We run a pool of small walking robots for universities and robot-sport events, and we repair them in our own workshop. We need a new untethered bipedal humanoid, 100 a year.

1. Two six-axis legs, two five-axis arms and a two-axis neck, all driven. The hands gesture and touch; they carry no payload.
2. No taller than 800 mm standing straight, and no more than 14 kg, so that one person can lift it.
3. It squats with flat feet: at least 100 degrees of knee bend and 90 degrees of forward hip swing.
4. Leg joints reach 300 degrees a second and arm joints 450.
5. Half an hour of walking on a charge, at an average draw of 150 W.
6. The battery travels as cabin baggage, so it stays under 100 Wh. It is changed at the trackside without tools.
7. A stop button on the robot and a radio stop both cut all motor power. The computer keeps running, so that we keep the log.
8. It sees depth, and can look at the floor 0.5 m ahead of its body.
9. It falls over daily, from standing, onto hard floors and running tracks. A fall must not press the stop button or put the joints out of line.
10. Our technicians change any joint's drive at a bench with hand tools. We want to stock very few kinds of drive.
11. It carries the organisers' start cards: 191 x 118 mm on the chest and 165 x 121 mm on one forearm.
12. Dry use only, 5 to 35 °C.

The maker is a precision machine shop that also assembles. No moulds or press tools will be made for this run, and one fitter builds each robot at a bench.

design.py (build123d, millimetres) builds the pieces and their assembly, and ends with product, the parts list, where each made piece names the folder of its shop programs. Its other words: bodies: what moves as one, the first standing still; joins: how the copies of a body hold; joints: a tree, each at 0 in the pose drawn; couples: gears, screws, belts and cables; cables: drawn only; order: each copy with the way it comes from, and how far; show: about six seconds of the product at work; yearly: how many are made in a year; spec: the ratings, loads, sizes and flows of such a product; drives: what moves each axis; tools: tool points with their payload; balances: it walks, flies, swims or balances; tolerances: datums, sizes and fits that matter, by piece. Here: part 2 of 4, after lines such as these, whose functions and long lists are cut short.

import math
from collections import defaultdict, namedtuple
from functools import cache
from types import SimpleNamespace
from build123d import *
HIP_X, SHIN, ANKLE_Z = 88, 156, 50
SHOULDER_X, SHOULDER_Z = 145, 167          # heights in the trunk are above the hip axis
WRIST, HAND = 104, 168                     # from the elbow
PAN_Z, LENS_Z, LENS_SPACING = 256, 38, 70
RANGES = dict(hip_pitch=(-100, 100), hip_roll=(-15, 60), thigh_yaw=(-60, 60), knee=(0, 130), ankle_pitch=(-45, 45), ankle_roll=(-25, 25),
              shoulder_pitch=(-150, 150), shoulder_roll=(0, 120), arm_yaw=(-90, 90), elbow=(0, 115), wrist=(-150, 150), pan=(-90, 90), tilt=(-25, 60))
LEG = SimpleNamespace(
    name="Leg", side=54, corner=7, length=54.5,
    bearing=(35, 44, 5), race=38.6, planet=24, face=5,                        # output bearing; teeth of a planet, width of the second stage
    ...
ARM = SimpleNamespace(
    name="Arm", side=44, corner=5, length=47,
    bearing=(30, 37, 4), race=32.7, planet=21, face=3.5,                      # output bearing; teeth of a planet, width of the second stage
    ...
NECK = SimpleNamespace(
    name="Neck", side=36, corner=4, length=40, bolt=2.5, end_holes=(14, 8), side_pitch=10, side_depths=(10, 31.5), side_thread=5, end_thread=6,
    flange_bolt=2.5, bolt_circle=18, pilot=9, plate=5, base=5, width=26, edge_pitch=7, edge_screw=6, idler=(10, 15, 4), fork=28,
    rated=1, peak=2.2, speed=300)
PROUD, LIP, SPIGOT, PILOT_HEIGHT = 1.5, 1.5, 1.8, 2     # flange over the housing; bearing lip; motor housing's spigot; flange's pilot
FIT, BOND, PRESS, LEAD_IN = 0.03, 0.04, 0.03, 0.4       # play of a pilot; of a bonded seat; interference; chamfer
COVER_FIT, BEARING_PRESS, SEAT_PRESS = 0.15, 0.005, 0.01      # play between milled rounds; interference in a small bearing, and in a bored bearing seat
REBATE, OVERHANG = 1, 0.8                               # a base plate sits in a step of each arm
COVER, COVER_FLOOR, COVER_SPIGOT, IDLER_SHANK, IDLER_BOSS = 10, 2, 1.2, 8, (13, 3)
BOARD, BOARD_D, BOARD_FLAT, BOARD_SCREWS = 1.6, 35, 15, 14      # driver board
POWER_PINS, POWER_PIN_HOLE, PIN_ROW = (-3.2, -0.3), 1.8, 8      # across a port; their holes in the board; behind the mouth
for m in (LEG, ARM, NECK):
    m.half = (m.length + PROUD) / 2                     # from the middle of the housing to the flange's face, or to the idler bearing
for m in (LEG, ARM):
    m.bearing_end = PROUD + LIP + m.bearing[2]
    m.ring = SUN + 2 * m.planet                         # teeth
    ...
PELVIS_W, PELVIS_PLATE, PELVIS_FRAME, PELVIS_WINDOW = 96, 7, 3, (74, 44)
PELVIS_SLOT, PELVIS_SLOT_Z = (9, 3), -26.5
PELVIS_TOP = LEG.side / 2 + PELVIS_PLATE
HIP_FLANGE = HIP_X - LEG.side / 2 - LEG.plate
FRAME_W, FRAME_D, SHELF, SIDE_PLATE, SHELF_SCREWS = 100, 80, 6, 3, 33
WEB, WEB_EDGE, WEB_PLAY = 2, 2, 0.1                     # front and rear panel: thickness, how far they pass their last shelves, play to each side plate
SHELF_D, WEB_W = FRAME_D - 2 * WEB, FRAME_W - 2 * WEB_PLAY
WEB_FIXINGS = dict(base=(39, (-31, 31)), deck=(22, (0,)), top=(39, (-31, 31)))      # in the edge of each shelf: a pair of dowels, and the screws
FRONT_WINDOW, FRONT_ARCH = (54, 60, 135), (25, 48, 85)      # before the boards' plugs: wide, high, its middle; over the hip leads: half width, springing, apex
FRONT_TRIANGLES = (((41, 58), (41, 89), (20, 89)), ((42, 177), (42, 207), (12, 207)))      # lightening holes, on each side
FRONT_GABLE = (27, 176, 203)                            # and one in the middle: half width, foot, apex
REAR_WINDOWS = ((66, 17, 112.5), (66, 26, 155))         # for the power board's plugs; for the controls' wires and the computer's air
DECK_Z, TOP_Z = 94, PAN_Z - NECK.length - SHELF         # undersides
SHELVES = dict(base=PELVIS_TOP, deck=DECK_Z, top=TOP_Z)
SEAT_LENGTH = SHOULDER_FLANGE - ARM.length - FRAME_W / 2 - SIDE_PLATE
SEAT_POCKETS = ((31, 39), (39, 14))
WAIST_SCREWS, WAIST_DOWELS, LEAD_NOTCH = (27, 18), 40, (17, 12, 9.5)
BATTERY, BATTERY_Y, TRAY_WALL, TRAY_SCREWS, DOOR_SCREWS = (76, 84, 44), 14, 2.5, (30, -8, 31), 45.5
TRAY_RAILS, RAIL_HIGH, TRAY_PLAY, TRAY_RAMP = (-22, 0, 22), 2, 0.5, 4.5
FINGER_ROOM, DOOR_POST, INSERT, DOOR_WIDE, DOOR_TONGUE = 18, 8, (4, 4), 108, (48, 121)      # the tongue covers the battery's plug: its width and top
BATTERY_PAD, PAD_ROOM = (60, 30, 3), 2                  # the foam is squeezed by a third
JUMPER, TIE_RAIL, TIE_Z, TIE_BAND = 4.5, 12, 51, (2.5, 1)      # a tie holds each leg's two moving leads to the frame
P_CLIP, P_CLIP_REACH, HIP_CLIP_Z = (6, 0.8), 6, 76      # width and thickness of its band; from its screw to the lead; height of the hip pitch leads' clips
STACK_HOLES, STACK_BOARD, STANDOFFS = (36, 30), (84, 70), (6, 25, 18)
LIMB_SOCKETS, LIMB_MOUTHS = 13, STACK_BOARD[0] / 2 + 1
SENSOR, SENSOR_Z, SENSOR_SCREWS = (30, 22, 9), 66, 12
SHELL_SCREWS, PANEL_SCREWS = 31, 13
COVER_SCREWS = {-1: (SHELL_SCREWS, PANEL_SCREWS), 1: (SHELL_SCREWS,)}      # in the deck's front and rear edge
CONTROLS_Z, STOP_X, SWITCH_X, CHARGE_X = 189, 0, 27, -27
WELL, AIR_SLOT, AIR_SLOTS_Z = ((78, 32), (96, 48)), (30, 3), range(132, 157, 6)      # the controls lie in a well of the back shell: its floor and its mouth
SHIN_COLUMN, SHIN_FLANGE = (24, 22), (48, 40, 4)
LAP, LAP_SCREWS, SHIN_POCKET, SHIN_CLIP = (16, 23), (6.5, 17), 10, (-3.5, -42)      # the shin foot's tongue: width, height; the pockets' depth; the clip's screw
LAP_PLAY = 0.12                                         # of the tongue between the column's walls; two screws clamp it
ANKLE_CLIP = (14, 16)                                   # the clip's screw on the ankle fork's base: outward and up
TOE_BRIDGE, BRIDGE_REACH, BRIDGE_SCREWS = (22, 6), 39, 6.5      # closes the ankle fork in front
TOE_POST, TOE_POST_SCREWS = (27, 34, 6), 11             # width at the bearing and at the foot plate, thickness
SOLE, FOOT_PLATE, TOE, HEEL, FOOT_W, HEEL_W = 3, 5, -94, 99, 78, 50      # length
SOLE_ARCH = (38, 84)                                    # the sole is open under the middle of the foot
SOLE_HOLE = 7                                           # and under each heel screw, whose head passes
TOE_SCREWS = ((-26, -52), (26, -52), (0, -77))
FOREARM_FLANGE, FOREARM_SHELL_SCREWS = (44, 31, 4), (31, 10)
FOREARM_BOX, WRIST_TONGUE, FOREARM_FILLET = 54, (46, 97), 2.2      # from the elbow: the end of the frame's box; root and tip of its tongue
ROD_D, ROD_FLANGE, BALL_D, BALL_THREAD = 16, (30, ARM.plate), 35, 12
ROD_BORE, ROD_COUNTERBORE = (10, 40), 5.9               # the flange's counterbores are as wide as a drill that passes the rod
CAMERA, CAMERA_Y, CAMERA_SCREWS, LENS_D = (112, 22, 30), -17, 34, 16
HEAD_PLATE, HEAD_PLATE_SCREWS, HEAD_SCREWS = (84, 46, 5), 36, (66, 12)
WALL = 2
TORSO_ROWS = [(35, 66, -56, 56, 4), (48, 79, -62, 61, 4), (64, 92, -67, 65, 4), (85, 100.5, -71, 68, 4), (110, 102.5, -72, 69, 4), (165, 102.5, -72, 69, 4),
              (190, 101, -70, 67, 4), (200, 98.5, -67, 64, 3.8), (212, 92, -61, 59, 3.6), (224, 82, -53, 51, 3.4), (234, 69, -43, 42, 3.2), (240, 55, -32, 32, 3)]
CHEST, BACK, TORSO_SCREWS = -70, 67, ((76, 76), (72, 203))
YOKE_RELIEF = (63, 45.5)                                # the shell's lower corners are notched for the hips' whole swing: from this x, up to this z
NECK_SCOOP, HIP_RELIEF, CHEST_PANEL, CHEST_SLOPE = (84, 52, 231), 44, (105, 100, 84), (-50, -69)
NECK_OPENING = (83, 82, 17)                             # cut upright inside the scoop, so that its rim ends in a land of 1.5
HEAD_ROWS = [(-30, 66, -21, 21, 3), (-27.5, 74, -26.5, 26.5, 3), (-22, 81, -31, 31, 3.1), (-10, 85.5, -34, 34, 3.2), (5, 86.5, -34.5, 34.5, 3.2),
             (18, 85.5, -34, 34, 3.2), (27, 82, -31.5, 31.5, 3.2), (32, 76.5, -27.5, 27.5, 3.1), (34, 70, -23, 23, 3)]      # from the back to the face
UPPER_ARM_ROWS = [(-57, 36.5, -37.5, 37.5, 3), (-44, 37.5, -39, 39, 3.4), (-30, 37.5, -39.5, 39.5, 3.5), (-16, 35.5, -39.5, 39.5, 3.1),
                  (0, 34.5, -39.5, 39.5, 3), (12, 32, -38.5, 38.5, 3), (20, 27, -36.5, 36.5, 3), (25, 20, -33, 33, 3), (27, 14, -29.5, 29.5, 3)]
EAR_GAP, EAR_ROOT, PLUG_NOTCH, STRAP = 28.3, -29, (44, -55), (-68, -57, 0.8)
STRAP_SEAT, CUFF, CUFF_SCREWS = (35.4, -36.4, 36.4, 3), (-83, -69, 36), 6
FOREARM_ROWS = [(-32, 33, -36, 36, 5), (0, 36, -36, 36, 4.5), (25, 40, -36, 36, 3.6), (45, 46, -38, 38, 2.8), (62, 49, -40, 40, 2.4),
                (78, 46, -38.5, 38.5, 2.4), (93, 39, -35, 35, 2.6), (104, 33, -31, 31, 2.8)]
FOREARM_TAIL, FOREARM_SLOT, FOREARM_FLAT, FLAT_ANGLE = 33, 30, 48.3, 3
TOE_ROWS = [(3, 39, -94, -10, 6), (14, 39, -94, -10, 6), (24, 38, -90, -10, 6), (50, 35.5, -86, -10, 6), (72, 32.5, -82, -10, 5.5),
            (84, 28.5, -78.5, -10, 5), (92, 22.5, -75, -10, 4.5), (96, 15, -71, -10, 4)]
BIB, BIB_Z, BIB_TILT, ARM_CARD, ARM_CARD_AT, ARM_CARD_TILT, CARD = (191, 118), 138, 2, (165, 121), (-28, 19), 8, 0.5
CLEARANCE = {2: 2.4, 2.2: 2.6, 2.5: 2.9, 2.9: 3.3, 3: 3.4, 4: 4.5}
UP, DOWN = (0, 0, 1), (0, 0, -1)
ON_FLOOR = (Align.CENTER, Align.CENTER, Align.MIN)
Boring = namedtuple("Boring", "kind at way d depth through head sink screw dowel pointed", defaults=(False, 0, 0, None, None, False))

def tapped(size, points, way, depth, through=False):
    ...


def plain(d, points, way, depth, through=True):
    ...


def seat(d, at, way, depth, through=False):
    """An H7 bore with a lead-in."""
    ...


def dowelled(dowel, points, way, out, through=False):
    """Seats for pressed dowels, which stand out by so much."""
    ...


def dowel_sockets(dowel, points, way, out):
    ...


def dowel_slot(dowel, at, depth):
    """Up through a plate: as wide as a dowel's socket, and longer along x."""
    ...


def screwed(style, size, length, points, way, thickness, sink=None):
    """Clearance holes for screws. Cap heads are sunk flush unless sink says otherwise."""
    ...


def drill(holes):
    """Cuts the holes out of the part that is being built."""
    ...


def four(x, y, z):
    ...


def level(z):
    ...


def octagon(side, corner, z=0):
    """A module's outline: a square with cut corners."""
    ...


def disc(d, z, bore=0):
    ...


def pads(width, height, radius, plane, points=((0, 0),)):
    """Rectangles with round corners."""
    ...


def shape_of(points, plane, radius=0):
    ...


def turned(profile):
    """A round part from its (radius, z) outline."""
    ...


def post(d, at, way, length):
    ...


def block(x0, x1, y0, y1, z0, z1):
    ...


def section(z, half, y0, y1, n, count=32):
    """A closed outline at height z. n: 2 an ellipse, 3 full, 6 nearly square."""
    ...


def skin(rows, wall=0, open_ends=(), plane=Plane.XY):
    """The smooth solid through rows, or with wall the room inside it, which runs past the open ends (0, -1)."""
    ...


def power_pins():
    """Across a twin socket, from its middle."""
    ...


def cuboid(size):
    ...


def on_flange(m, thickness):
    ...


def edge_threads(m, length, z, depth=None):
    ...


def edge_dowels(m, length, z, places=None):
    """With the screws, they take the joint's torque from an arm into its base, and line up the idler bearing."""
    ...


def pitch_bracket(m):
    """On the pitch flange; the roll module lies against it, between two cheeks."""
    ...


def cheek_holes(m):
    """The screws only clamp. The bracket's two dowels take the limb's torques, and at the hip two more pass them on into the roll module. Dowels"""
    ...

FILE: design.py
def cheek(m):
    """z = 0 lies on an end of the roll module; +x is toward the pitch bracket."""
    near, far = m.side / 4, m.side / 2 + m.plate + 0.3
    with BuildPart() as plate:
        with BuildSketch() as outline:
            with Locations(((near + far) / 2, 0)):
                RectangleRounded(far - near, m.width, 1.5)
            Circle(m.race / 2 + 0.8, mode=Mode.SUBTRACT)
            fillet([v for v in outline.vertices() if abs(math.hypot(v.X, v.Y) - m.race / 2 - 0.8) < 0.01 and abs(v.Y) > 1], 0.8)
        extrude(amount=m.cheek)
        drill(cheek_holes(m))
    return plate.part


def side_arm_screws(m, yoke, ankle=False):
    hub, reach = (m.hub, m.yoke) if yoke else (0, m.fork)
    places = [(x, -reach - m.base / 2) for x in (-m.edge_pitch, m.edge_pitch)] + [(x, BRIDGE_REACH + TOE_BRIDGE[1] / 2) for x in (-BRIDGE_SCREWS, BRIDGE_SCREWS) if ankle]
    return screwed("Cap", m.bolt, m.edge_screw, [(x, y, hub + m.plate) for x, y in places], DOWN, m.plate - REBATE)


def side_arm_holes(m, yoke, idler, ankle=False):
    hub, reach = (m.hub, m.yoke) if yoke else (0, m.fork)
    _, outside, width = m.idler
    holes = seat(outside + BOND / 2, (0, 0, 0), UP, width) + plain(outside - 2, [(0, 0, 0)], UP, hub + m.plate) if idler else on_flange(m, hub + m.plate)
    if yoke:
        x, y = m.shell_holes
        holes += tapped(2.5, [(s * x, y, hub + m.plate) for s in (-1, 1)], DOWN, m.plate, True)
    if m is not NECK:
        places = [(s * m.edge_dowels, -reach - m.base / 2) for s in (-1, 1)] + [(0, BRIDGE_REACH + TOE_BRIDGE[1] / 2)] * ankle
        holes += dowel_sockets(m.dowel, [(x, y, hub + REBATE) for x, y in places], UP, m.dowel_out)
    return holes + side_arm_screws(m, yoke, ankle)


def side_arm(m, yoke, idler, ankle=False):
    """One arm of a yoke or fork, on the flange or on the idler bearing; its end at -y has a step for the base plate.
    An ankle's arm goes on to +y, to a step for the toe bridge."""
    hub, reach = (m.hub, m.yoke) if yoke else (0, m.fork)
    end, nose = reach + m.base + OVERHANG, BRIDGE_REACH + TOE_BRIDGE[1] + OVERHANG
    with BuildPart() as arm:
        with BuildSketch(level(hub)) as outline:
            Circle(m.width / 2)
            Rectangle(m.width, end, align=(Align.CENTER, Align.MAX))
            fillet(outline.vertices().group_by(Axis.Y)[0], 1.5)
            if ankle:
                Rectangle(TOE_BRIDGE[0], nose, align=(Align.CENTER, Align.MIN))
                fillet(outline.vertices().group_by(Axis.Y)[-2], 6.5)
        extrude(amount=m.plate)
        if hub:
            extrude(disc(m.idler[1] + 7 if idler else m.race - 1, 0), hub)
        add(block(-m.width, m.width, -end, -reach, hub, hub + REBATE), mode=Mode.SUBTRACT)
        if ankle:
            add(block(-m.width, m.width, BRIDGE_REACH, nose, 0, REBATE), mode=Mode.SUBTRACT)
        if m is LEG and not yoke:      # lightening pocket
            extrude(pads(m.width - 10, reach - m.width / 2 - 4, 5, Plane.XY, [(0, -(reach + m.width / 2 - 4) / 2)]), m.plate - 2, mode=Mode.SUBTRACT)
        drill(side_arm_holes(m, yoke, idler, ankle))
    return arm.part


def fork_base_holes(m):
    length = 2 * (m.half + REBATE)
    cuff = tapped(2.5, [(x, m.width / 2, m.base / 2) for x in (-CUFF_SCREWS, CUFF_SCREWS)], (0, -1, 0), 4) if m is ARM else []
    clip = tapped(2.5, [(s * ANKLE_CLIP[0], ANKLE_CLIP[1], m.base) for s in (-1, 1) if m is LEG], DOWN, m.base, True)
    return on_flange(m, m.base) + edge_threads(m, length, m.base / 2) + edge_dowels(m, length, m.base / 2) + cuff + clip


def fork_base(m):
    with BuildPart() as base:
        extrude(pads(2 * (m.half + REBATE), m.width, 0, Plane.XY), m.base)
        drill(fork_base_holes(m))
    return base.part


def cross_plate_holes(m):
    """x runs along the roll axis. The thigh's sockets look forward, the upper arm's toward the torso."""
    x, y = m.end_holes[::-1] if m is LEG else m.end_holes
    length = 2 * (m.half + m.hub + REBATE)
    return screwed("Cap", m.bolt, 8, four(x, y, m.base), DOWN, m.base, None if m is LEG else 2.6) + edge_threads(m, length, m.base / 2) + edge_dowels(m, length, m.base / 2)


def cross_plate(m):
    """Closes the yoke; the yaw module hangs under it, piloted by its rear cover's bore."""
    with BuildPart() as plate:
        extrude(pads(2 * (m.half + m.hub + REBATE), m.width, 0, Plane.XY), m.base)
        if m is LEG:
            extrude(octagon(m.side, m.corner), m.base)
            extrude(disc(32, m.base), 2.5 - m.base, mode=Mode.SUBTRACT)
            extrude(pads(m.side, 5, 0, level(m.base), [(0, s * m.side / 2) for s in (-1, 1)]), -2.5, mode=Mode.SUBTRACT)      # clears the pitch module when the hip rolls in
        extrude(disc(IDLER_SHANK - FIT, 0), -1.5)
        chamfer(plate.edges().group_by(Axis.Z)[0], LEAD_IN)
        drill(cross_plate_holes(m))
    return plate.part


def make_hip_bracket(): return pitch_bracket(LEG)
def make_shoulder_bracket(): return pitch_bracket(ARM)
def make_hip_cheek(): return cheek(LEG)
def make_shoulder_cheek(): return cheek(ARM)
def make_leg_yoke_front(): return side_arm(LEG, yoke=True, idler=False)
def make_leg_yoke_rear(): return side_arm(LEG, yoke=True, idler=True)
def make_arm_yoke_front(): return side_arm(ARM, yoke=True, idler=False)
def make_arm_yoke_rear(): return side_arm(ARM, yoke=True, idler=True)
def make_leg_cross_plate(): return cross_plate(LEG)
def make_arm_cross_plate(): return cross_plate(ARM)
def make_leg_fork_base(): return fork_base(LEG)
def make_arm_fork_base(): return fork_base(ARM)
def make_neck_fork_base(): return fork_base(NECK)
def make_leg_drive_arm(): return side_arm(LEG, yoke=False, idler=False)
def make_arm_drive_arm(): return side_arm(ARM, yoke=False, idler=False)
def make_neck_drive_arm(): return side_arm(NECK, yoke=False, idler=False)
def make_leg_idler_arm(): return side_arm(LEG, yoke=False, idler=True)
def make_arm_idler_arm(): return side_arm(ARM, yoke=False, idler=True)
def make_neck_idler_arm(): return side_arm(NECK, yoke=False, idler=True)
def make_ankle_drive_arm(): return side_arm(LEG, yoke=False, idler=False, ankle=True)
def make_ankle_idler_arm(): return side_arm(LEG, yoke=False, idler=True, ankle=True)


# ================================================================ shin and foot
def mount_points(m, z):
    """A module's four mounting holes, from the middle of its housing, with its output toward +x."""
    return [(m.half - depth, y, z) for depth in m.side_depths for y in (-m.side_pitch, m.side_pitch)]


def mount_dowels(m, z, way):
    """Two dowels through a flange, into the module's mounting face."""
    return dowelled(m.dowel, [(m.half - m.side_dowels, y, z) for y in (-m.side_pitch, m.side_pitch)], way, m.dowel[1] - SHIN_FLANGE[2], True)


SHIN_LENGTH = SHIN - LEG.side
SHIN_END, SHIN_WEB = SHIN_FLANGE[2] - SHIN_LENGTH, SHIN_COLUMN[0] - 2 * SHIN_POCKET


def shin_holes():
    t = SHIN_FLANGE[2]
    return (screwed("Cap", 3, 8, mount_points(LEG, -t), UP, t, 0) + mount_dowels(LEG, 0, DOWN)
            + tapped(4, [(-SHIN_COLUMN[0] / 2, 0, SHIN_END + z) for z in LAP_SCREWS], (1, 0, 0), SHIN_COLUMN[0] / 2, True) + tapped(2.5, [(-SHIN_WEB / 2, *SHIN_CLIP)], (1, 0, 0), SHIN_WEB, True))


def make_shin():
    """A column under the knee module; z = 0 is its top. Its lower end is a piece of its own, so that a straight driver reaches both modules' screws."""
    (wide, deep, t), (across, along) = SHIN_FLANGE, SHIN_COLUMN
    lap_top, pocket_top = SHIN_END + LAP[1] + 3.5, -t - 7
    with BuildPart() as shin:
        extrude(pads(wide, deep, 0, Plane.XY), -t)
        extrude(pads(across, along, 0, Plane.XY), SHIN_END)
        extrude(pads(LAP[0], 2 * (lap_top - SHIN_END), 3.2, Plane.YZ, [(0, SHIN_END)]), across, mode=Mode.SUBTRACT)
        for s in (-1, 1):
            pocket = pads(along - 6, pocket_top - lap_top - 3, 6, Plane.YZ.offset(s * across / 2), [(0, (pocket_top + lap_top + 3) / 2)])
            extrude(pocket, -s * SHIN_POCKET, mode=Mode.SUBTRACT)
        drill(shin_holes())
    return shin.part


def lap_screws():
    return screwed("Cap", 4, 16, [(SHIN_COLUMN[0] / 2, 0, SHIN_FLANGE[2] + z) for z in LAP_SCREWS], (-1, 0, 0), SHIN_COLUMN[0] / 2)


def shin_foot_holes():
    t = SHIN_FLANGE[2]
    return screwed("Cap", 3, 8, mount_points(LEG, t), DOWN, t, 0) + mount_dowels(LEG, 0, UP)


def make_shin_foot():
    """Screwed to the ankle pitch module."""
    wide, deep, t = SHIN_FLANGE
    with BuildPart() as foot:
        extrude(pads(wide, deep, 0, Plane.XY), t)
        extrude(pads(SHIN_COLUMN[0] / 2, LAP[0] - LAP_PLAY, 0, level(t), [(SHIN_COLUMN[0] / 4, 0)]), LAP[1])
        chamfer(foot.edges().group_by(Axis.Z)[-1], 2 * LEAD_IN)
        drill(shin_foot_holes() + lap_screws())
    return foot.part


def p_clip_holes():
    return screwed("Cap", 2.5, 6, [(0, 0, 2 * P_CLIP[1])], DOWN, 2 * P_CLIP[1], 0)


def p_clip():
    """Its screw is at the origin."""
    wide, thick = P_CLIP
    with BuildPart() as clip:
        with BuildSketch(Plane.XZ):
            with Locations(((P_CLIP_REACH - wide / 2) / 2, thick)):
                Rectangle(P_CLIP_REACH + wide / 2, 2 * thick)
            with Locations((P_CLIP_REACH, JUMPER / 2 + thick)):
                Circle(JUMPER / 2 + thick)
                Circle(JUMPER / 2, mode=Mode.SUBTRACT)
        extrude(amount=wide / 2, both=True)
        drill(p_clip_holes())
    return clip.part


def toe_bridge_holes():
    length, t = 2 * (LEG.half + REBATE), TOE_BRIDGE[1]
    threads = [h for s in (-1, 1) for h in tapped(3, [(s * length / 2, y, t / 2) for y in (-BRIDGE_SCREWS, BRIDGE_SCREWS)], (-s, 0, 0), LEG.edge_screw - 0.6)]
    return seat(IDLER_SHANK, (0, 0, t), DOWN, t, True) + threads + edge_dowels(LEG, length, t / 2, (0,))


def make_toe_bridge():
    """Closes the ankle fork in front, and carries the pin of the roll axis' second bearing."""
    with BuildPart() as bridge:
        extrude(pads(2 * (LEG.half + REBATE), TOE_BRIDGE[0], 0, Plane.XY), TOE_BRIDGE[1])
        drill(toe_bridge_holes())
    return bridge.part


TOE_POST_Y, TOE_POST_HIGH = -BRIDGE_REACH - TOE_BRIDGE[1] - PROUD, ANKLE_Z - SOLE - FOOT_PLATE      # its back; its bearing above the foot plate


def toe_post_holes():
    _, outside, width = LEG.idler
    return (seat(outside - SEAT_PRESS, (0, 0, 0), UP, width) + plain(outside - 2, [(0, 0, 0)], UP, TOE_POST[2])
            + tapped(3, [(s * TOE_POST_SCREWS, -TOE_POST_HIGH, TOE_POST[2] / 2) for s in (-1, 1)], (0, 1, 0), 8))


def make_toe_post():
    """Stands on the foot plate under the toe cap, so that the foot is carried at both ends of the roll axis."""
    head, foot, t = TOE_POST
    with BuildPart() as plate:
        with BuildSketch():
            Circle(head / 2)
            Polygon((-head / 2, 0), (-foot / 2, -TOE_POST_HIGH), (foot / 2, -TOE_POST_HIGH), (head / 2, 0), align=None)
            with Locations((0, -26)):
                RectangleRounded(14, 22, 6, mode=Mode.SUBTRACT)
        extrude(amount=t)
        drill(toe_post_holes())
    return plate.part


HEEL_FLANGE = LEG.fork + LEG.base
HEEL_BLOCK = ANKLE_Z - LEG.side / 2 - SOLE - FOOT_PLATE
HEEL_SCREWS = [(x, HEEL_FLANGE + depth) for depth in LEG.side_depths for x in (-LEG.side_pitch, LEG.side_pitch)]


def foot_outline(inset):
    half, heel = FOOT_W / 2 - inset, HEEL_W / 2 - inset / 4
    toe, waist = TOE + 1.25 * inset, -10
    return shape_of([(-half, toe), (half, toe), (half, waist), (heel, HEEL), (-heel, HEEL), (-half, waist)], Plane.XY, 15)


def toe_post_screws():
    return screwed("Countersunk", 3, 12, [(s * TOE_POST_SCREWS, TOE_POST_Y - TOE_POST[2] / 2, 0) for s in (-1, 1)], UP, FOOT_PLATE)


def heel_screws():
    return screwed("Countersunk", 3, 25, [(x, y, 0) for x, y in HEEL_SCREWS], UP, FOOT_PLATE)


def toe_cap_screws():
    return screwed("Tapping", 2.9, 9.5, [(x, y, 0) for x, y in TOE_SCREWS], UP, FOOT_PLATE, 2.6)


def make_foot_plate():
    with BuildPart() as plate:
        extrude(foot_outline(4), FOOT_PLATE)
        top = level(FOOT_PLATE)      # three ribs run from the toe post to the heel block
        extrude(pads(20, 94, 6, top, [(-13, 5), (13, 5)]), -FOOT_PLATE, mode=Mode.SUBTRACT)
        extrude(pads(21, 22, 6, top, [(-18.5, -71), (18.5, -71)]), 1.6 - FOOT_PLATE, mode=Mode.SUBTRACT)
        extrude(pads(22, 22, 6, top, [(0, HEEL_FLANGE + sum(LEG.side_depths) / 2)]), 1.6 - FOOT_PLATE, mode=Mode.SUBTRACT)
        drill(heel_screws() + toe_post_screws() + toe_cap_screws())
    return plate.part


def make_sole():
    with BuildPart() as sole:
        extrude(foot_outline(0), SOLE)
        extrude(pads(*SOLE_ARCH, 12, Plane.XY, [(0, (TOE + HEEL) / 2)]), SOLE, mode=Mode.SUBTRACT)
        drill(plain(SOLE_HOLE, [(x, y, 0) for x, y in HEEL_SCREWS], UP, SOLE))
    return sole.part


def heel_block_holes():
    return plain(CLEARANCE[3], [(x, y, HEEL_BLOCK) for x, y in HEEL_SCREWS], DOWN, HEEL_BLOCK)


def make_heel_block():
    """Raises the roll module to the ankle's height"""
    middle, long = HEEL_FLANGE + sum(LEG.side_depths) / 2, LEG.side_depths[1] - LEG.side_depths[0] + 9
    with BuildPart() as heel:
        extrude(pads(2 * LEG.side_pitch + 9, long, 4, Plane.XY, [(0, middle)]), HEEL_BLOCK)
        extrude(pads(2 * LEG.side_pitch + 3, long - 6, 13, Plane.XY, [(0, middle)]), HEEL_BLOCK, mode=Mode.SUBTRACT)
        drill(heel_block_holes())
    return heel.part


# ================================================================ forearm and hand (z runs from the elbow to the hand, y to the back of the arm)
def forearm_frame_holes():
    """The elbow module's screws are driven through four holes in the box's end, before the wrist module goes on."""
    wide, _, t = FOREARM_FLANGE
    z, y = FOREARM_SHELL_SCREWS
    flat, rows = ARM.side / 2, (-ARM.side_pitch, ARM.side_pitch)
    elbow = screwed("Cap", 2.5, 8, mount_points(ARM, flat + t), DOWN, t, 0) + mount_dowels(ARM, flat, UP) + plain(5, mount_points(ARM, FOREARM_BOX), DOWN, t)
    wrist = (screwed("Cap", 2.5, 6, [(flat + t, row, WRIST - depth) for depth in ARM.side_depths for row in rows], (-1, 0, 0), t, t / 2)
             + dowelled(ARM.dowel, [(flat, row, WRIST - ARM.side_dowels) for row in rows], (1, 0, 0), ARM.dowel[1] - t, True))
    return elbow + wrist + [h for s in (-1, 1) for h in tapped(2.5, [(s * wide / 2, j * y, z) for j in (-1, 1)], (-s, 0, 0), t, True)]


def make_forearm_frame():
    """An open box on the elbow module. Its outer wall runs on as a tongue, which carries the wrist module by its mounting face."""
    (wide, high, t), (root, tip) = FOREARM_FLANGE, WRIST_TONGUE
    flat, middle = ARM.side / 2, (ARM.side / 2 + FOREARM_BOX) / 2
    with BuildPart() as frame:
        with BuildSketch(Plane.XZ) as outline:
            with Locations((0, middle)):
                Rectangle(wide, FOREARM_BOX - flat)
                RectangleRounded(wide - 2 * t, FOREARM_BOX - flat - 2 * t, FOREARM_FILLET, mode=Mode.SUBTRACT)
            with Locations((flat, root)):
                Rectangle(t, tip - root, align=Align.MIN)
            fillet([v for v in outline.vertices() if abs(v.X - flat) < 0.01 and middle < v.Y < tip - 1], FOREARM_FILLET)
        extrude(amount=high / 2, both=True)
        extrude(pads(high - 17, 18, 4.2, Plane.YZ.offset(flat), [(0, tip - 14)]), t, mode=Mode.SUBTRACT)
        extrude(pads(high - 12, 12, 4.2, Plane.YZ.offset(-wide / 2), [(0, middle + 3)]), t, mode=Mode.SUBTRACT)
        drill(forearm_frame_holes())
    return frame.part


BALL_SEAT = HAND - WRIST - 16


def hand_rod_holes():
    return [h._replace(head=ROD_COUNTERBORE) if h.sink else h for h in on_flange(ARM, ROD_FLANGE[1])]


def hand_rod_profile():
    """Stands on the wrist's flange, and ends in an M6 stud for the ball knob."""
    rim, t, tip = ROD_FLANGE[0] / 2, ROD_FLANGE[1], BALL_SEAT + BALL_THREAD
    return [(0, tip), (2.3, tip), (3, tip - 0.7), (3, BALL_SEAT + 2), (2.3, BALL_SEAT + 2), (2.3, BALL_SEAT), (ROD_D / 2, BALL_SEAT), (ROD_D / 2, t), (rim - 0.5, t), (rim, t - 0.5), (rim, 0),
            (ROD_BORE[0] / 2, 0), (ROD_BORE[0] / 2, ROD_BORE[1]), (0, ROD_BORE[1] + 0.18 * ROD_BORE[0])]


def make_hand_rod():
    with BuildPart() as rod:
        revolve(shape_of(hand_rod_profile(), Plane.XZ), Axis.Z)
        drill(hand_rod_holes())
    return rod.part


def hand_ball():
    """Ball knob; z = 0 is its flat."""
    with BuildPart() as ball:
        with Locations((0, 0, HAND - WRIST - BALL_SEAT)):
            Sphere(BALL_D / 2)
        split(bisect_by=Plane.XY)
        extrude(disc(6, 0), BALL_THREAD + 3, mode=Mode.SUBTRACT)
    return ball.part


# ================================================================ pelvis
PELVIS_SCREW_X = HIP_FLANGE - LEG.side_depths[0]


def pelvis_plate_holes(top):
    """z = 0 lies on the two hip pitch modules."""
    t, points = PELVIS_PLATE, four(PELVIS_SCREW_X, LEG.side_pitch, PELVIS_PLATE)
    holes = screwed("Cap", 3, 8, points, DOWN, t, 3.8) if top else screwed("Button", 3, 12, points, DOWN, t)
    holes += [h for s in (-1, 1) for h in tapped(3, [(x, s * LEG.side / 2, t / 2) for x in (-PELVIS_SCREW_X, PELVIS_SCREW_X)], (0, -s, 0), 6)]
    if top:
        holes += tapped(4, four(*WAIST_SCREWS, t), DOWN, t, True) + [h for s in (-1, 1) for h in seat(4 - PRESS, (s * WAIST_DOWELS, 0, t), DOWN, t, True)]
    return holes


def pelvis_plate(top):
    with BuildPart() as plate:
        extrude(pads(PELVIS_W, LEG.side, 0, Plane.XY), PELVIS_PLATE)
        if top:
            extrude(pads(40, LEG.side - 12, 6, Plane.XY), PELVIS_PLATE, mode=Mode.SUBTRACT)
        else:
            extrude(pads(PELVIS_WINDOW[0], LEG.side - 8, 6, level(PELVIS_PLATE)), 2 - PELVIS_PLATE, mode=Mode.SUBTRACT)
        drill(pelvis_plate_holes(top))
    return plate.part


def make_pelvis_top(): return pelvis_plate(True)
def make_pelvis_bottom(): return pelvis_plate(False)


def pelvis_frame_holes():
    return screwed("Button", 3, 8, four(PELVIS_SCREW_X, PELVIS_TOP - PELVIS_PLATE / 2, PELVIS_FRAME), DOWN, PELVIS_FRAME)


def make_pelvis_frame():
    """Front and back of the pelvis; the hip plugs are reached through its window."""
    with BuildPart() as frame:
        extrude(pads(PELVIS_W, 2 * PELVIS_TOP, 3, Plane.XY), PELVIS_FRAME)
        extrude(pads(*PELVIS_WINDOW, 3.2, Plane.XY), PELVIS_FRAME, mode=Mode.SUBTRACT)
        with BuildSketch(), Locations((0, PELVIS_SLOT_Z)):
            SlotOverall(*PELVIS_SLOT)
        extrude(amount=PELVIS_FRAME, mode=Mode.SUBTRACT)
        drill(pelvis_frame_holes())
    return frame.part


# ================================================================ torso frame
def shelf_holes(which):
    """Base, deck and top of the frame; z = 0 is the underside."""
    holes = [h for s in (-1, 1) for h in tapped(3, [(s * FRAME_W / 2, y, SHELF / 2) for y in (-SHELF_SCREWS, SHELF_SCREWS)], (-s, 0, 0), 6)]
    dowel, screws = WEB_FIXINGS[which]
    for side in (-1,) if which == "base" else (-1, 1):
        edge, inward = side * SHELF_D / 2, (0, -side, 0)
        covers = [s * x for s in (-1, 1) for x in COVER_SCREWS[side] if which == "deck"]
        holes += tapped(3, [(x, edge, SHELF / 2) for x in (*screws, *covers)], inward, 6.8) + dowelled(LEG.dowel, [(s * dowel, edge, SHELF / 2) for s in (-1, 1)], inward, WEB)
    if which == "base":
        x, front, back = TRAY_SCREWS
        holes += screwed("Cap", 4, 8, four(*WAIST_SCREWS, SHELF), DOWN, SHELF) + plain(4.1, [(s * WAIST_DOWELS, 0, SHELF) for s in (-1, 1)], DOWN, SHELF)
        holes += tapped(3, [(s * x, y, SHELF) for s in (-1, 1) for y in (front, back)], DOWN, SHELF, True)
    if which == "deck":
        holes += tapped(3, four(*STACK_HOLES, SHELF), DOWN, SHELF, True)
    if which == "top":
        holes += screwed("Cap", 2.5, 8, four(*NECK.end_holes, 0), UP, SHELF)
    return holes


def shelf(which):
    windows = {"base": [(42, 56, [(0, 4)])], "deck": [(58, 56, [(0, 0)]), (86, 44, [(0, 0)])], "top": [(24, 56, [(-32, 0), (32, 0)]), (30, 14, [(0, -25), (0, 25)])]}[which]
    with BuildPart() as plate:
        extrude(pads(FRAME_W, SHELF_D, 0, Plane.XY), SHELF)
        for wide, deep, places in windows:
            extrude(pads(wide, deep, 6, Plane.XY, places), SHELF, mode=Mode.SUBTRACT)
        if which == "base":
            x, wide, deep = LEAD_NOTCH
            extrude(pads(wide, 2 * deep, 4.2, Plane.XY, [(s * x, -FRAME_D / 2) for s in (-1, 1)]), SHELF, mode=Mode.SUBTRACT)
        drill(shelf_holes(which))
    return plate.part


def make_frame_base(): return shelf("base")
def make_frame_deck(): return shelf("deck")
def make_frame_top(): return shelf("top")


def web_holes(side):
    """Of the front (-1) or rear (1) panel. y is the height above the hips; z = 0 lies on the shelves.
    Of each shelf's two dowels, one stands in a round hole and takes the shear, and one in a slot and keeps the shelf level."""
    holes = plain(CLEARANCE[3], [(s * x, DECK_Z + SHELF / 2, WEB) for s in (-1, 1) for x in COVER_SCREWS[side]], DOWN, WEB)
    for which in SHELVES if side < 0 else ("deck", "top"):
        x, y = WEB_FIXINGS[which][0], SHELVES[which] + SHELF / 2
        holes += web_screws(which) + seat(LEG.dowel[0] + FIT, (-x, y, 0), UP, WEB, True) + dowel_slot(LEG.dowel, (x, y, 0), WEB)
    return holes


def web_screws(which):
    return screwed("Button", 3, 8, [(x, SHELVES[which] + SHELF / 2, WEB) for x in WEB_FIXINGS[which][1]], DOWN, WEB)


def web_outline(lowest):
    """A shear panel, dowelled to the shelves from the lowest up. It stands between the side plates, so that a blow on a shoulder bears on its edge."""
    low, high = SHELVES[lowest] - WEB_EDGE, TOP_Z + SHELF + WEB_EDGE
    return pads(WEB_W, high - low, 2, Plane.XY, [(0, (low + high) / 2)])


def make_frame_front():
    """Braces the frame sideways over its whole height."""
    (wide, high, middle), (half, springing, apex), (gable, foot, ridge) = FRONT_WINDOW, FRONT_ARCH, FRONT_GABLE
    openings = [[(-half, 0), (half, 0), (half, springing), (0, apex), (-half, springing)], [(-gable, foot), (gable, foot), (0, ridge)]]
    openings += [[(s * x, z) for x, z in corners] for corners in FRONT_TRIANGLES for s in (-1, 1)]
    with BuildPart() as panel:
        extrude(web_outline("base"), WEB)
        extrude(pads(wide, high, 6, Plane.XY, [(0, middle)]), WEB, mode=Mode.SUBTRACT)
        for corners in openings:
            extrude(shape_of(corners, Plane.XY, 3), WEB, both=True, mode=Mode.SUBTRACT)
        drill(web_holes(-1))
    return panel.part


def frame_side_holes():
    """y is the height above the hips; z = 0 lies on the shelves."""
    shelves = [(x, z + SHELF / 2, SIDE_PLATE) for x in (-SHELF_SCREWS, SHELF_SCREWS) for z in (PELVIS_TOP, DECK_Z, TOP_Z)]
    threads = [(s * x, z, SIDE_PLATE) for x, z in ((SENSOR_SCREWS, SENSOR_Z), (SHELF_SCREWS, HIP_CLIP_Z)) for s in (-1, 1)]
    return screwed("Button", 3, 8, shelves, DOWN, SIDE_PLATE) + shoulder_screws() + tapped(2.5, threads, DOWN, SIDE_PLATE, True)

def shoulder_screws():
    return screwed("Cap", 2.5, 25, [(x, SHOULDER_Z + y, 0) for x, y, _ in four(*ARM.end_holes, 0)], UP, SIDE_PLATE, 0)


def make_frame_side():
    top = TOP_Z + SHELF
    with BuildPart() as side:
        extrude(pads(FRAME_D, top - PELVIS_TOP, 2, Plane.XY, [(0, (top + PELVIS_TOP) / 2)]), SIDE_PLATE)
        for wide, high, z in ((58, 40, DECK_Z + 27), (56, 14, TOP_Z - 11), (22, 22, SHOULDER_Z), (56, 12, SENSOR_Z + 20), (FRAME_D - 2 * TIE_RAIL, 12, TIE_Z)):
            extrude(pads(wide, high, 4.2, Plane.XY, [(0, z)]), SIDE_PLATE, mode=Mode.SUBTRACT)
        drill(frame_side_holes())
    return side.part


def cable_tie():
    """Round the rear rail of a frame side, and the two leads on it. The origin is the middle of the rail's outer face; the leads run along y."""
    wide, thick = TIE_BAND
    with BuildPart() as tie:
        with BuildSketch(Plane.XZ) as bundle:
            with Locations((-JUMPER / 2 - 0.05, JUMPER / 2), (JUMPER / 2 + 0.05, JUMPER / 2)):
                Circle(JUMPER / 2)
            Rectangle(TIE_RAIL, SIDE_PLATE, align=(Align.CENTER, Align.MAX))
            inside = make_hull(mode=Mode.REPLACE)
            offset(amount=thick)
            add(inside, mode=Mode.SUBTRACT)
        extrude(bundle.sketch, wide / 2, both=True)
        add(block(-2, 2, -2.2, 2.2, -SIDE_PLATE - 4, -SIDE_PLATE - thick / 2))
    return tie.part


def shoulder_seat_holes():
    return plain(CLEARANCE[2.5], four(*ARM.end_holes, -SEAT_LENGTH), UP, SEAT_LENGTH)


def make_shoulder_seat():
    """Between the frame's side and the shoulder pitch module, which it pilots."""
    with BuildPart() as spacer:
        extrude(octagon(ARM.side, ARM.corner), -SEAT_LENGTH)
        with BuildSketch(level(-SEAT_LENGTH)):
            for pocket in SEAT_POCKETS:
                RectangleRounded(*pocket, 6.2)
        extrude(amount=SEAT_LENGTH - 2, mode=Mode.SUBTRACT)
        extrude(disc(IDLER_SHANK - FIT, 0), 1.5)
        chamfer(spacer.edges().group_by(Axis.Z)[-1], LEAD_IN)
        drill(shoulder_seat_holes())
    return spacer.part


# ================================================================ battery and electronics
TRAY_Z = PELVIS_TOP + SHELF
TRAY_BACK, TRAY_HIGH = BATTERY_Y + BATTERY[1] / 2, BATTERY[2] + RAIL_HIGH + 2 * TRAY_WALL + TRAY_PLAY
TRAY_FRONT = TRAY_BACK - BATTERY[1] - PAD_ROOM


def tray_holes():
    x, front, back = TRAY_SCREWS
    return screwed("Countersunk", 3, 8, [(s * x, y, TRAY_WALL) for s in (-1, 1) for y in (front, back)], DOWN, TRAY_WALL)


def door_posts():
    return [(s * DOOR_SCREWS, TRAY_BACK, TRAY_HIGH / 2) for s in (-1, 1)]


def make_battery_tray():
    """The pack slides in from behind, up ramps, on rails and under two lips; the door presses it against a foam pad.
    The walls end short of the pack, so that two fingers take it above or below the door's posts."""
    half, front, walls = BATTERY[0] / 2 + TRAY_PLAY, TRAY_FRONT, TRAY_BACK - FINGER_ROOM
    outside, rail, lip, middle = half + TRAY_WALL, TRAY_WALL + RAIL_HIGH, TRAY_HIGH - TRAY_WALL, TRAY_HIGH / 2
    with BuildPart() as tray:
        add(block(-outside, outside, front - TRAY_WALL, walls, 0, TRAY_HIGH))
        add(block(-outside, outside, walls, TRAY_BACK, 0, TRAY_WALL))
        add([post(DOOR_POST, p, (0, -1, 0), FINGER_ROOM + 5) for p in door_posts()])
        for s in (-1, 1):
            guide = [(half, walls - 5), (DOOR_SCREWS, walls - 5), (DOOR_SCREWS, TRAY_BACK), (outside, TRAY_BACK), (half, TRAY_BACK - TRAY_RAMP)]
            extrude(shape_of([(s * x, y) for x, y in guide], level(middle)), DOOR_POST / 2 - 1, both=True)
        add(block(-half, half, front, TRAY_BACK, TRAY_WALL, lip), mode=Mode.SUBTRACT)
        add(block(3.5 - half, half - 3.5, front, TRAY_BACK, TRAY_WALL, TRAY_HIGH), mode=Mode.SUBTRACT)
        extrude(shape_of([(walls - TRAY_RAMP / 2, lip), (walls, lip), (walls, lip + TRAY_WALL / 2)], Plane.YZ), half, both=True, mode=Mode.SUBTRACT)
        for x in TRAY_RAILS:
            extrude(shape_of([(front, TRAY_WALL), (TRAY_BACK, TRAY_WALL), (TRAY_BACK - TRAY_RAMP, rail), (front, rail)], Plane.YZ.offset(x)), 2, both=True)
        extrude(pads(46, 28, 6, Plane.YZ, [(BATTERY_Y - 14, middle)]), FRAME_W, both=True, mode=Mode.SUBTRACT)
        drill(tray_holes() + plain(INSERT[0], door_posts(), (0, -1, 0), INSERT[1] + 2, False))
    return tray.part


def battery_door_holes():
    return screwed("Thumb", 3, 6, [(s * DOOR_SCREWS, 0, TRAY_WALL) for s in (-1, 1)], DOWN, TRAY_WALL)


def make_battery_door():
    """Two thumb screws hold it; its tongue covers the pack's lead and plug."""
    wide, top = DOOR_TONGUE
    high = top - TRAY_Z - TRAY_HIGH / 2
    with BuildPart() as door:
        extrude(pads(DOOR_WIDE, TRAY_HIGH, 5, Plane.XY), TRAY_WALL)
        extrude(pads(wide, high, 5, Plane.XY, [(0, high / 2)]), TRAY_WALL)
        extrude(pads(44, 2, 0.9, level(TRAY_WALL), [(0, y) for y in (-6, 0, 6)]), 1)
        drill(battery_door_holes())
    return door.part


def battery():
    with BuildPart() as pack:
        extrude(pads(BATTERY[0], BATTERY[2], 4, Plane.XZ, [(0, BATTERY[2] / 2)]), BATTERY[1] / 2, both=True)
    return pack.part


def stack_holes(screws=False):
    return [Boring("plain", p, DOWN, 3.2, BOARD, True, screw=("Cap", 3, 6) if screws else None) for p in four(*STACK_HOLES, BOARD)]


def stack_board(pins=()):
    with BuildPart() as board:
        extrude(pads(*STACK_BOARD, 2, Plane.XY), BOARD)
        drill(stack_holes() + plain(POWER_PIN_HOLE, pins, UP, BOARD))
    return board.part


def make_power_board(): return stack_board([(s * (LIMB_MOUTHS - PIN_ROW), row * LIMB_SOCKETS - s * y, 0) for s in (-1, 1) for row in (-1, 1) for y in power_pins()])
def make_bus_board(): return stack_board()


FAN, FAN_SCREWS, SINK = (40, 10), 16, 16


def fan_threads():
    return tapped(3, [(s * FAN_SCREWS, s * FAN_SCREWS, SINK) for s in (-1, 1)], DOWN, 7)


def computer():
    """Carrier board, processor module, finned heat sink and a row of ports."""
    with BuildPart() as unit:
        extrude(pads(*STACK_BOARD, 2, Plane.XY), BOARD)
        add(block(-29, 29, -21, 21, BOARD, SINK))
        add([block(-30, 30, y - 1, y + 1, 7, SINK) for y in range(-10, 11, 4)], mode=Mode.SUBTRACT)
        add([block(x - 7, x + 7, -STACK_BOARD[1] / 2, -23, BOARD, 10) for x in (-18, 0, 18)])
        drill(stack_holes() + fan_threads())
    return unit.part


def fan_holes():
    return screwed("Cap", 3, 16, [(s * FAN_SCREWS, s * FAN_SCREWS, FAN[1]) for s in (-1, 1)], DOWN, FAN[1], 0)


def fan():
    with BuildPart() as unit:
        extrude(pads(FAN[0], FAN[0], 3, Plane.XY), FAN[1])
        extrude(disc(FAN[0] - 3, 0, 18), FAN[1], mode=Mode.SUBTRACT)
        with PolarLocations(14, 7):
            Box(11, 1, FAN[1] - 3, rotation=(35, 0, 0), align=ON_FLOOR)
        add(block(-FAN[0], FAN[0], -FAN[0], FAN[0], -5, 0), mode=Mode.SUBTRACT)
        drill(fan_holes())
    return unit.part


def standoff(length):
    """Hexagon spacer, with an M3 stud below and an M3 thread above."""
    with BuildPart() as spacer:
        with BuildSketch():
            RegularPolygon(2.75, 6, major_radius=False)
        extrude(amount=length)
        extrude(disc(3, 0), -5.5)
        extrude(disc(3, length), -5.2, mode=Mode.SUBTRACT)
    return spacer.part


def sensor_holes():
    return screwed("Cap", 2.5, 12, [(x, 0, SENSOR[2]) for x in (-SENSOR_SCREWS, SENSOR_SCREWS)], DOWN, SENSOR[2], 0)


def sensor_case():
    """Inertial sensor, or the receiver of the radio stop."""
    with BuildPart() as case:
        extrude(pads(*SENSOR[:2], 2, Plane.XY), SENSOR[2])
        drill(sensor_holes())
    return case.part


def rear_panel_holes():
    """x runs to the robot's right."""
    return web_holes(1) + plain(16.2, [(-STOP_X, CONTROLS_Z, WEB)], DOWN, WEB) + plain(8.2, [(-CHARGE_X, CONTROLS_Z, WEB)], DOWN, WEB)


def make_rear_panel():
    """Closes the frame to a box above the battery, and carries stop button, main switch and charging jack. It is wired before the back shell goes on."""
    with BuildPart() as panel:
        extrude(web_outline("deck"), WEB)
        for wide, high, middle in REAR_WINDOWS:
            extrude(pads(wide, high, 5, Plane.XY, [(0, middle)]), WEB, mode=Mode.SUBTRACT)
        extrude(pads(19.2, 12.9, 0, Plane.XY, [(-SWITCH_X, CONTROLS_Z)]), WEB, mode=Mode.SUBTRACT)
        drill(rear_panel_holes())
    return panel.part


def stop_button():
    return turned([(0, 17), (8, 16.5), (12, 14), (12, 10), (6, 10), (6, 3), (9.5, 3), (9.5, 0), (8, 0), (8, -12), (7, -12), (7, -26), (0, -26)])


def nut(d, across, high):
    with BuildPart() as part:
        with BuildSketch():
            RegularPolygon(across / 2, 6, major_radius=False)
            Circle(d / 2, mode=Mode.SUBTRACT)
        extrude(amount=high)
    return part.part


def main_switch():
    with BuildPart() as switch:
        add([block(-10.5, 10.5, -7.5, 7.5, 0, 2), block(-9.5, 9.5, -6.35, 6.35, -11, 0), *[block(x - 0.4, x + 0.4, -2.4, 2.4, -17, -11) for x in (-3.5, 3.5)]])
        extrude(shape_of([(-8.3, 2), (8.3, 2), (8.3, 5), (0, 3), (-8.3, 3)], Plane.XZ), 5, both=True)
        for s in (-1, 1):
            extrude(shape_of([(s * 9.5, -2.1), (s * 10.1, -2.1), (s * 9.5, -6)], Plane.XZ), 3, both=True)
    return switch.part


def charge_jack():
    return turned([(2.8, 2), (5, 2), (5, 0), (4, 0), (4, -8), (3.25, -8), (3.25, -13), (0, -13), (0, -7), (2.8, -7)])


# ================================================================ inside the head (origin on the tilt axis)
HEAD_PLATE_TOP = NECK.side / 2 + HEAD_PLATE[2]


def head_plate_holes():
    t = HEAD_PLATE[2]
    return (screwed("Cap", 2.5, 6, mount_points(NECK, t), DOWN, t) + screwed("Cap", 3, 6, [(s * CAMERA_SCREWS, CAMERA_Y, 0) for s in (-1, 1)], UP, t)
            + tapped(2.5, [(s * HEAD_PLATE_SCREWS, HEAD_PLATE[1] / 2, t / 2) for s in (-1, 1)], (0, -1, 0), 7))


def make_head_plate():
    with BuildPart() as plate:
        extrude(pads(*HEAD_PLATE[:2], 2, Plane.XY), HEAD_PLATE[2])
        extrude(pads(18, 22, 4.2, Plane.XY, [(-28, 1), (28, 1)]), HEAD_PLATE[2], mode=Mode.SUBTRACT)
        drill(head_plate_holes())
    return plate.part


def camera_threads():
    return tapped(3, [(s * CAMERA_SCREWS, 0, -CAMERA[2] / 2) for s in (-1, 1)], UP, 5.5)


def camera():
    """Stereo camera; the origin is its middle, and it looks along -y."""
    wide, deep, high = CAMERA
    with BuildPart() as unit:
        extrude(pads(wide, high, 5, Plane.XZ), deep / 2, both=True)
        for s in (-1, 1):
            add(post(LENS_D - 0.6, (s * LENS_SPACING / 2, -deep / 2, 0), (0, -1, 0), 5))
            add(post(9, (s * LENS_SPACING / 2, -deep / 2 - 5, 0), (0, 1, 0), 1.5), mode=Mode.SUBTRACT)
            add(post(5, (s * LENS_SPACING / 2, -deep / 2 - 3, 0), (0, -1, 0), 1.2))
        drill(camera_threads())
    return unit.part


# ================================================================ shells, printed in nylon powder
FAR = 300
PILOT_HOLE = 2.3      # for a 2.9 tapping screw


def well(style, size, length, points, way, floor=2.5, reach=80):
    """A screw at the bottom of a deep counterbore; points lie on the face that it draws tight."""
    return screwed(style, size, length, [tuple(Vector(p) - Vector(way) * reach) for p in points], way, reach, reach - floor)


def torso_joints():
    return [(s * x, 0, z) for s in (-1, 1) for x, z in TORSO_SCREWS]


def deck_points(x, side):
    return [(s * x, side * FRAME_D / 2, DECK_Z + SHELF / 2) for s in (-1, 1)]


def torso_holes(side):
    """side: -1 the front half, 1 the back half. Screws"""
    to_deck = well("Cap", 3, 10, deck_points(SHELL_SCREWS, side), (0, -side, 0))
    return to_deck + (well("Tapping", 2.9, 9.5, torso_joints(), (0, -1, 0)) if side > 0 else plain(PILOT_HOLE, torso_joints(), (0, -1, 0), 10, False))


def control_well(wall=0):
    """Funnels in from the back to the rear panel. The stop button ends 10 mm under the shell, so a fall on the back doesn't press it."""
    stations = (FRAME_D / 2 + 0.3, BACK)
    return Solid.make_loft([pads(wide + 2 * wall, high + 2 * wall, 6 + wall, Plane.XZ.offset(-y), [(0, CONTROLS_Z)]).wire() for (wide, high), y in zip(WELL, stations)], True)


def torso_shell(side):
    bosses = [post(9.5, p, (0, side, 0), 90) for p in deck_points(SHELL_SCREWS, side)] + [post(9.5 if side > 0 else 7, (x, -side, z), (0, side, 0), 90) for x, _, z in torso_joints()]
    bosses += [control_well(WALL)] * (side > 0)
    room = (skin(TORSO_ROWS, WALL, (0,)) & block(-FAR, FAR, CHEST + WALL, BACK - WALL, 0, FAR)).cut(*bosses)
    wide, flat, floor = NECK_SCOOP
    with BuildPart() as shell:
        add(skin(TORSO_ROWS) & block(-FAR, FAR, *((0, BACK) if side > 0 else (CHEST, 0)), 0, FAR))
        add(room, mode=Mode.SUBTRACT)
        extrude(shape_of([(-flat / 2, floor), (flat / 2, floor), (wide, floor + 32), (-wide, floor + 32)], Plane.XZ, 6), FAR, both=True, mode=Mode.SUBTRACT)
        extrude(pads(*NECK_OPENING, level(floor - WALL)), FAR, mode=Mode.SUBTRACT)
        extrude(pads(ARM.side + 1.5, ARM.side + 1.5, 6, Plane.YZ, [(0, SHOULDER_Z)]), FAR, both=True, mode=Mode.SUBTRACT)
        extrude(pads(20, 20, 4, Plane.YZ, [(0, SHOULDER_Z + ARM.side / 2 - 1)]), FAR, both=True, mode=Mode.SUBTRACT)
        add(post(2 * HIP_RELIEF, (-FAR, 0, 0), (1, 0, 0), 2 * FAR), mode=Mode.SUBTRACT)
        extrude(pads(FRAME_W, 2 * YOKE_RELIEF[1], 1.5, Plane.XZ, [(s * (YOKE_RELIEF[0] + FRAME_W / 2), 0) for s in (-1, 1)]), FAR, both=True, mode=Mode.SUBTRACT)
        if side < 0:
            extrude(chest_outline(0.6), FAR, mode=Mode.SUBTRACT)
        else:      # window for the battery and its plug, the controls' well, and slots for the computer's air
            extrude(pads(DOOR_WIDE + 2, 2 * TRAY_HIGH + 2, 5, Plane.XZ, [(0, TRAY_Z)]), -FAR, mode=Mode.SUBTRACT)
            extrude(pads(DOOR_TONGUE[0] + 2, 2 * (DOOR_TONGUE[1] + 1 - DECK_Z), 5, Plane.XZ, [(0, DECK_Z)]), -FAR, mode=Mode.SUBTRACT)
            add(control_well(), mode=Mode.SUBTRACT)
            extrude(pads(*AIR_SLOT, 1.4, Plane.XZ, [(s * 19, z) for s in (-1, 1) for z in AIR_SLOTS_Z]), -FAR, mode=Mode.SUBTRACT)
        drill(torso_holes(side))
    return shell.part


def make_torso_front(): return torso_shell(-1)
def make_torso_back(): return torso_shell(1)


def chest_outline(gap):
    low, high, top = CHEST_PANEL
    return shape_of([(-low / 2 - gap, PELVIS_TOP - 10 * gap), (low / 2 + gap, PELVIS_TOP - 10 * gap), (high / 2 + gap, top + gap), (-high / 2 - gap, top + gap)], Plane.XZ)


def chest_panel_holes():
    return well("Cap", 3, 10, deck_points(PANEL_SCREWS, -1), (0, 1, 0))


def make_chest_panel():
    """Leans back from the chest to the pelvis; a tongue behind the front shell is screwed to the deck."""
    foot, head = CHEST_SLOPE
    top, tongue = CHEST_PANEL[2], CHEST + WALL + 1.5
    with BuildPart() as panel:
        extrude(shape_of([(foot, PELVIS_TOP), (-FRAME_D / 2 - 0.2, PELVIS_TOP), (-FRAME_D / 2 - 0.2, PELVIS_TOP + 3), (foot + 1.3, PELVIS_TOP + 3), (head + 2.5, top), (head, top)], Plane.YZ), FAR, both=True)
        extrude(chest_outline(0), FAR, mode=Mode.INTERSECT)
        add(block(-PANEL_SCREWS - 6, PANEL_SCREWS + 6, tongue, tongue + 2.5, top - 6, DECK_Z + 9))
        add([post(9.5, p, (0, -1, 0), -tongue - FRAME_D / 2) for p in deck_points(PANEL_SCREWS, -1)])
        heads = [(x, PELVIS_TOP) for x in WEB_FIXINGS["base"][1]]
        extrude(pads(8, 2 * SHELF, 0, Plane.XZ.offset(FRAME_D / 2), heads), 2.5, mode=Mode.SUBTRACT)      # clears the front panel's lowest screws
        drill(chest_panel_holes())
    return panel.part


HEAD_PLANE = Plane((0, 0, LENS_Z), x_dir=(1, 0, 0), z_dir=(0, -1, 0))


def head_joints():
    return [(x, 0, LENS_Z + z) for x, z, _ in four(*HEAD_SCREWS, 0)]


def head_mounts():
    return [(s * HEAD_PLATE_SCREWS, HEAD_PLATE[1] / 2, HEAD_PLATE_TOP - HEAD_PLATE[2] / 2) for s in (-1, 1)]


def head_holes(side):
    if side > 0:
        return well("Tapping", 2.9, 9.5, head_joints(), (0, -1, 0)) + well("Cap", 2.5, 8, head_mounts(), (0, -1, 0))
    face = -HEAD_ROWS[-1][0]
    return (plain(PILOT_HOLE, head_joints(), (0, -1, 0), 10, False) + plain(LENS_D, [(s * LENS_SPACING / 2, face, LENS_Z) for s in (-1, 1)], (0, 1, 0), 4)
            + plain(1.5, [(9, face, LENS_Z - 10)], (0, 1, 0), 4))


def head_shell(side):
    bosses = [post(9.5 if side > 0 else 7, (x, -side, z), (0, side, 0), 50) for x, _, z in head_joints()] + [post(8, p, (0, 1, 0), 20) for p in head_mounts() if side > 0]
    crown = [post(2 * r, (x, -14, LENS_Z + HEAD_ROWS[4][3] + rise - r), (0, 1, 0), 22) & block(-FAR, FAR, -FAR, FAR, LENS_Z + 32.5, FAR) for x, r, rise in ((0, 60, 1.2), (-21, 20, 0.6), (21, 20, 0.6))]
    with BuildPart() as shell:
        add(skin(HEAD_ROWS, plane=HEAD_PLANE))
        add(crown)
        add(block(-FAR, FAR, *sorted((0, side * FAR)), -FAR, FAR), mode=Mode.INTERSECT)
        add(skin(HEAD_ROWS, WALL, plane=HEAD_PLANE).cut(*bosses), mode=Mode.SUBTRACT)
        extrude(pads(2 * (NECK.half + NECK.plate + 1), 46, 2, Plane.XY), 12, both=True, mode=Mode.SUBTRACT)
        drill(head_holes(side))
    return shell.part


def make_head_front(): return head_shell(-1)
def make_head_back(): return head_shell(1)


def upper_arm_mounts():
    x, z = ARM.shell_holes
    return [(s * x, -ARM.half - ARM.hub - ARM.plate, z) for s in (-1, 1)]


def upper_arm_holes():
    return well("Cap", 2.5, 6, upper_arm_mounts(), (0, 1, 0), 2)


def band(outline, z0, z1, grow=0):
    half, y0, y1, n = outline
    return Solid.extrude(Face(section(z0, half + grow, y0 - grow, y1 + grow, n)), (0, 0, z1 - z0))


def make_upper_arm_shell():
    """Front or back half: a ring round the yaw module, and an ear over the yoke. Origin in the shoulder."""
    low, high, _ = STRAP
    room = skin(UPPER_ARM_ROWS, WALL, (0,)).cut(*[post(8, p, (0, -1, 0), 20) for p in upper_arm_mounts()])
    with BuildPart() as shell:
        add(skin(UPPER_ARM_ROWS))
        add(room, mode=Mode.SUBTRACT)
        add(band(STRAP_SEAT, low - 0.3, high) - band(STRAP_SEAT, low - 1, high + 1, -2))
        add(block(-FAR, FAR, 0, FAR, -FAR, FAR), mode=Mode.SUBTRACT)
        extrude(pads(2 * EAR_GAP, 100, 3, Plane.YZ, [(0, EAR_ROOT + 50)]), FAR, both=True, mode=Mode.SUBTRACT)
        extrude(pads(PLUG_NOTCH[0], 60, 5, Plane.YZ, [(0, PLUG_NOTCH[1] + 30)]), FAR, both=True, mode=Mode.SUBTRACT)
        drill(upper_arm_holes())
    return shell.part


def strap():
    low, high, thick = STRAP
    return band(STRAP_SEAT, low, high, thick) - band(STRAP_SEAT, low - 1, high + 1)


def cuff_holes():
    return well("Cap", 2.5, 6, [(s * CUFF_SCREWS, ARM.width / 2, -ARM.yaw - ARM.base / 2) for s in (-1, 1)], (0, -1, 0), 2.7)


def make_elbow_cuff():
    """Turns with the elbow fork, round the yaw module's nose. Origin in the shoulder."""
    low, high, half = CUFF
    outline, free = (half, -half, half, 2.6), math.hypot(ARM.half + REBATE, ARM.width / 2) + 0.5
    with BuildPart() as cuff:
        add(band(outline, low, high))
        add(band(outline, low + 2, high + 1, -2), mode=Mode.SUBTRACT)
        extrude(disc(2 * free, low), 3, mode=Mode.SUBTRACT)
        extrude(pads(2 * CUFF_SCREWS + 10, half - 2 - ARM.width / 2, 2, level(low), [(0, (half - 2 + ARM.width / 2) / 2)]), -7.5)
        drill(cuff_holes())
    return cuff.part


def forearm_mounts(side):
    z, y = FOREARM_SHELL_SCREWS
    return [(side * FOREARM_FLANGE[0] / 2, s * y, z) for s in (-1, 1)]


def forearm_holes(side):
    return well("Cap", 2.5, 6, forearm_mounts(side), (-side, 0, 0), 2, 28)


@cache
def forearm_half():
    """A cheek over the elbow fork, and half the bulb round the frame; scooped in front for the folded elbow."""
    fold = math.radians(RANGES["elbow"][1])
    upper = Vector(0, -math.sin(fold), -math.cos(fold))
    room = skin(FOREARM_ROWS, WALL, (0, -1)).cut(*[post(7.5, p, (1, 0, 0), 40) for p in forearm_mounts(1)])
    with BuildPart() as shell:
        add(skin(FOREARM_ROWS) & block(0, FAR, -FAR, FAR, -FAR, FAR))
        add(Rot(0, 0, -FLAT_ANGLE) * block(FOREARM_FLAT, FAR, -FAR, FAR, -FAR, FAR), mode=Mode.SUBTRACT)      # where a card is taped on
        add(room, mode=Mode.SUBTRACT)
        add([block(-1, FOREARM_SLOT, -FAR, FAR, -FAR, ARM.side / 2 + 3), block(-1, FOREARM_SLOT, -FAR, -FOREARM_FLANGE[1] / 2, 0, 56)], mode=Mode.SUBTRACT)
        with BuildSketch(Plane.YZ):
            with BuildLine():
                Polyline((0, 0), (100, 0), (100, -100), (-100, -100), (100 * upper.Y, 100 * upper.Z), close=True)
            make_face()
            Circle(FOREARM_TAIL - 1.5, mode=Mode.SUBTRACT)
        extrude(amount=FAR, mode=Mode.SUBTRACT)
        add(post(85, upper * FOREARM_TAIL, upper, 100), mode=Mode.SUBTRACT)
        drill(forearm_holes(1))
    return shell.part


def make_forearm_shell_a(): return forearm_half()
def make_forearm_shell_b(): return mirror(forearm_half(), Plane.YZ)


def make_toe_cap():
    """Stands on the sole, and is screwed to the foot plate from below. z = 0 is the floor."""
    top = SOLE + FOOT_PLATE
    lugs = [block(*sorted((x - math.copysign(4, x), 2 * x)), y - 4, y + 4, top, top + 11) if x else block(-4, 4, TOE, y + 4, top, top + 11) for x, y in TOE_SCREWS]
    with BuildPart() as cap:
        add(skin(TOE_ROWS))
        add(skin(TOE_ROWS, 2.5, (0,)).cut(*lugs), mode=Mode.SUBTRACT)
        extrude(shape_of([(TOE_POST_Y, 0), (TOE_POST_Y, 75), (-70, 100), (10, 100), (10, 0)], Plane.YZ), FAR, both=True, mode=Mode.SUBTRACT)      # room for the ankle fork and the shin
        drill(plain(PILOT_HOLE, [(x, y, top) for x, y in TOE_SCREWS], UP, 11))
    return cap.part


def make_bib(): return cuboid((*BIB, CARD))
def make_arm_card(): return cuboid((*ARM_CARD, CARD))


X, Y, Z = Vector(1, 0, 0), Vector(0, 1, 0), Vector(0, 0, 1)
SIDES = {"right": -1, "left": 1}
LINKS, JOINTS, DRIVES, COUPLES = {}, [], [], []
PLACES, BODIES, JOINS, ORDER, MODULES = defaultdict(list), defaultdict(list), [], [], {}


def frame(origin, z, y):
    return Location(Plane(origin, x_dir=Vector(y).cross(Vector(z)), z_dir=z))


def point(place, p=(0, 0, 0)):
    return [round(v, 4) for v in (place * Pos(*p)).position]


def heading(place, v):
    return [round(c, 6) for c in (place * Pos(*v)).position - place.position]


def leg_chain(side):
    """Joint, the link that it moves, its place in the link before, its axis."""
    s = SIDES[side]
    return [("hip_pitch", "hip", (s * HIP_X, 0, 0), -X), ("hip_roll", "thigh", (0, 0, 0), -Y * s), ("thigh_yaw", "knee fork", (0, 0, 0), Z * s),
            ("knee", "shin", (0, 0, -LEG.link), X), ("ankle_pitch", "ankle fork", (0, 0, -SHIN), -X), ("ankle_roll", "foot", (0, 0, 0), -Y * s)]


def arm_chain(side):
    s = SIDES[side]
    return [("shoulder_pitch", "shoulder", (s * SHOULDER_X, 0, SHOULDER_Z), -X), ("shoulder_roll", "upper arm", (0, 0, 0), -Y * s),
            ("arm_yaw", "elbow fork", (0, 0, 0), Z * s), ("elbow", "forearm", (0, 0, -ARM.link), -X), ("wrist", "hand", (0, 0, -WRIST), Z * s)]


NECK_CHAIN = [("pan", "fork", (0, 0, PAN_Z), Z), ("tilt", "head", (0, 0, NECK.base + NECK.fork), X)]

standing = Location()
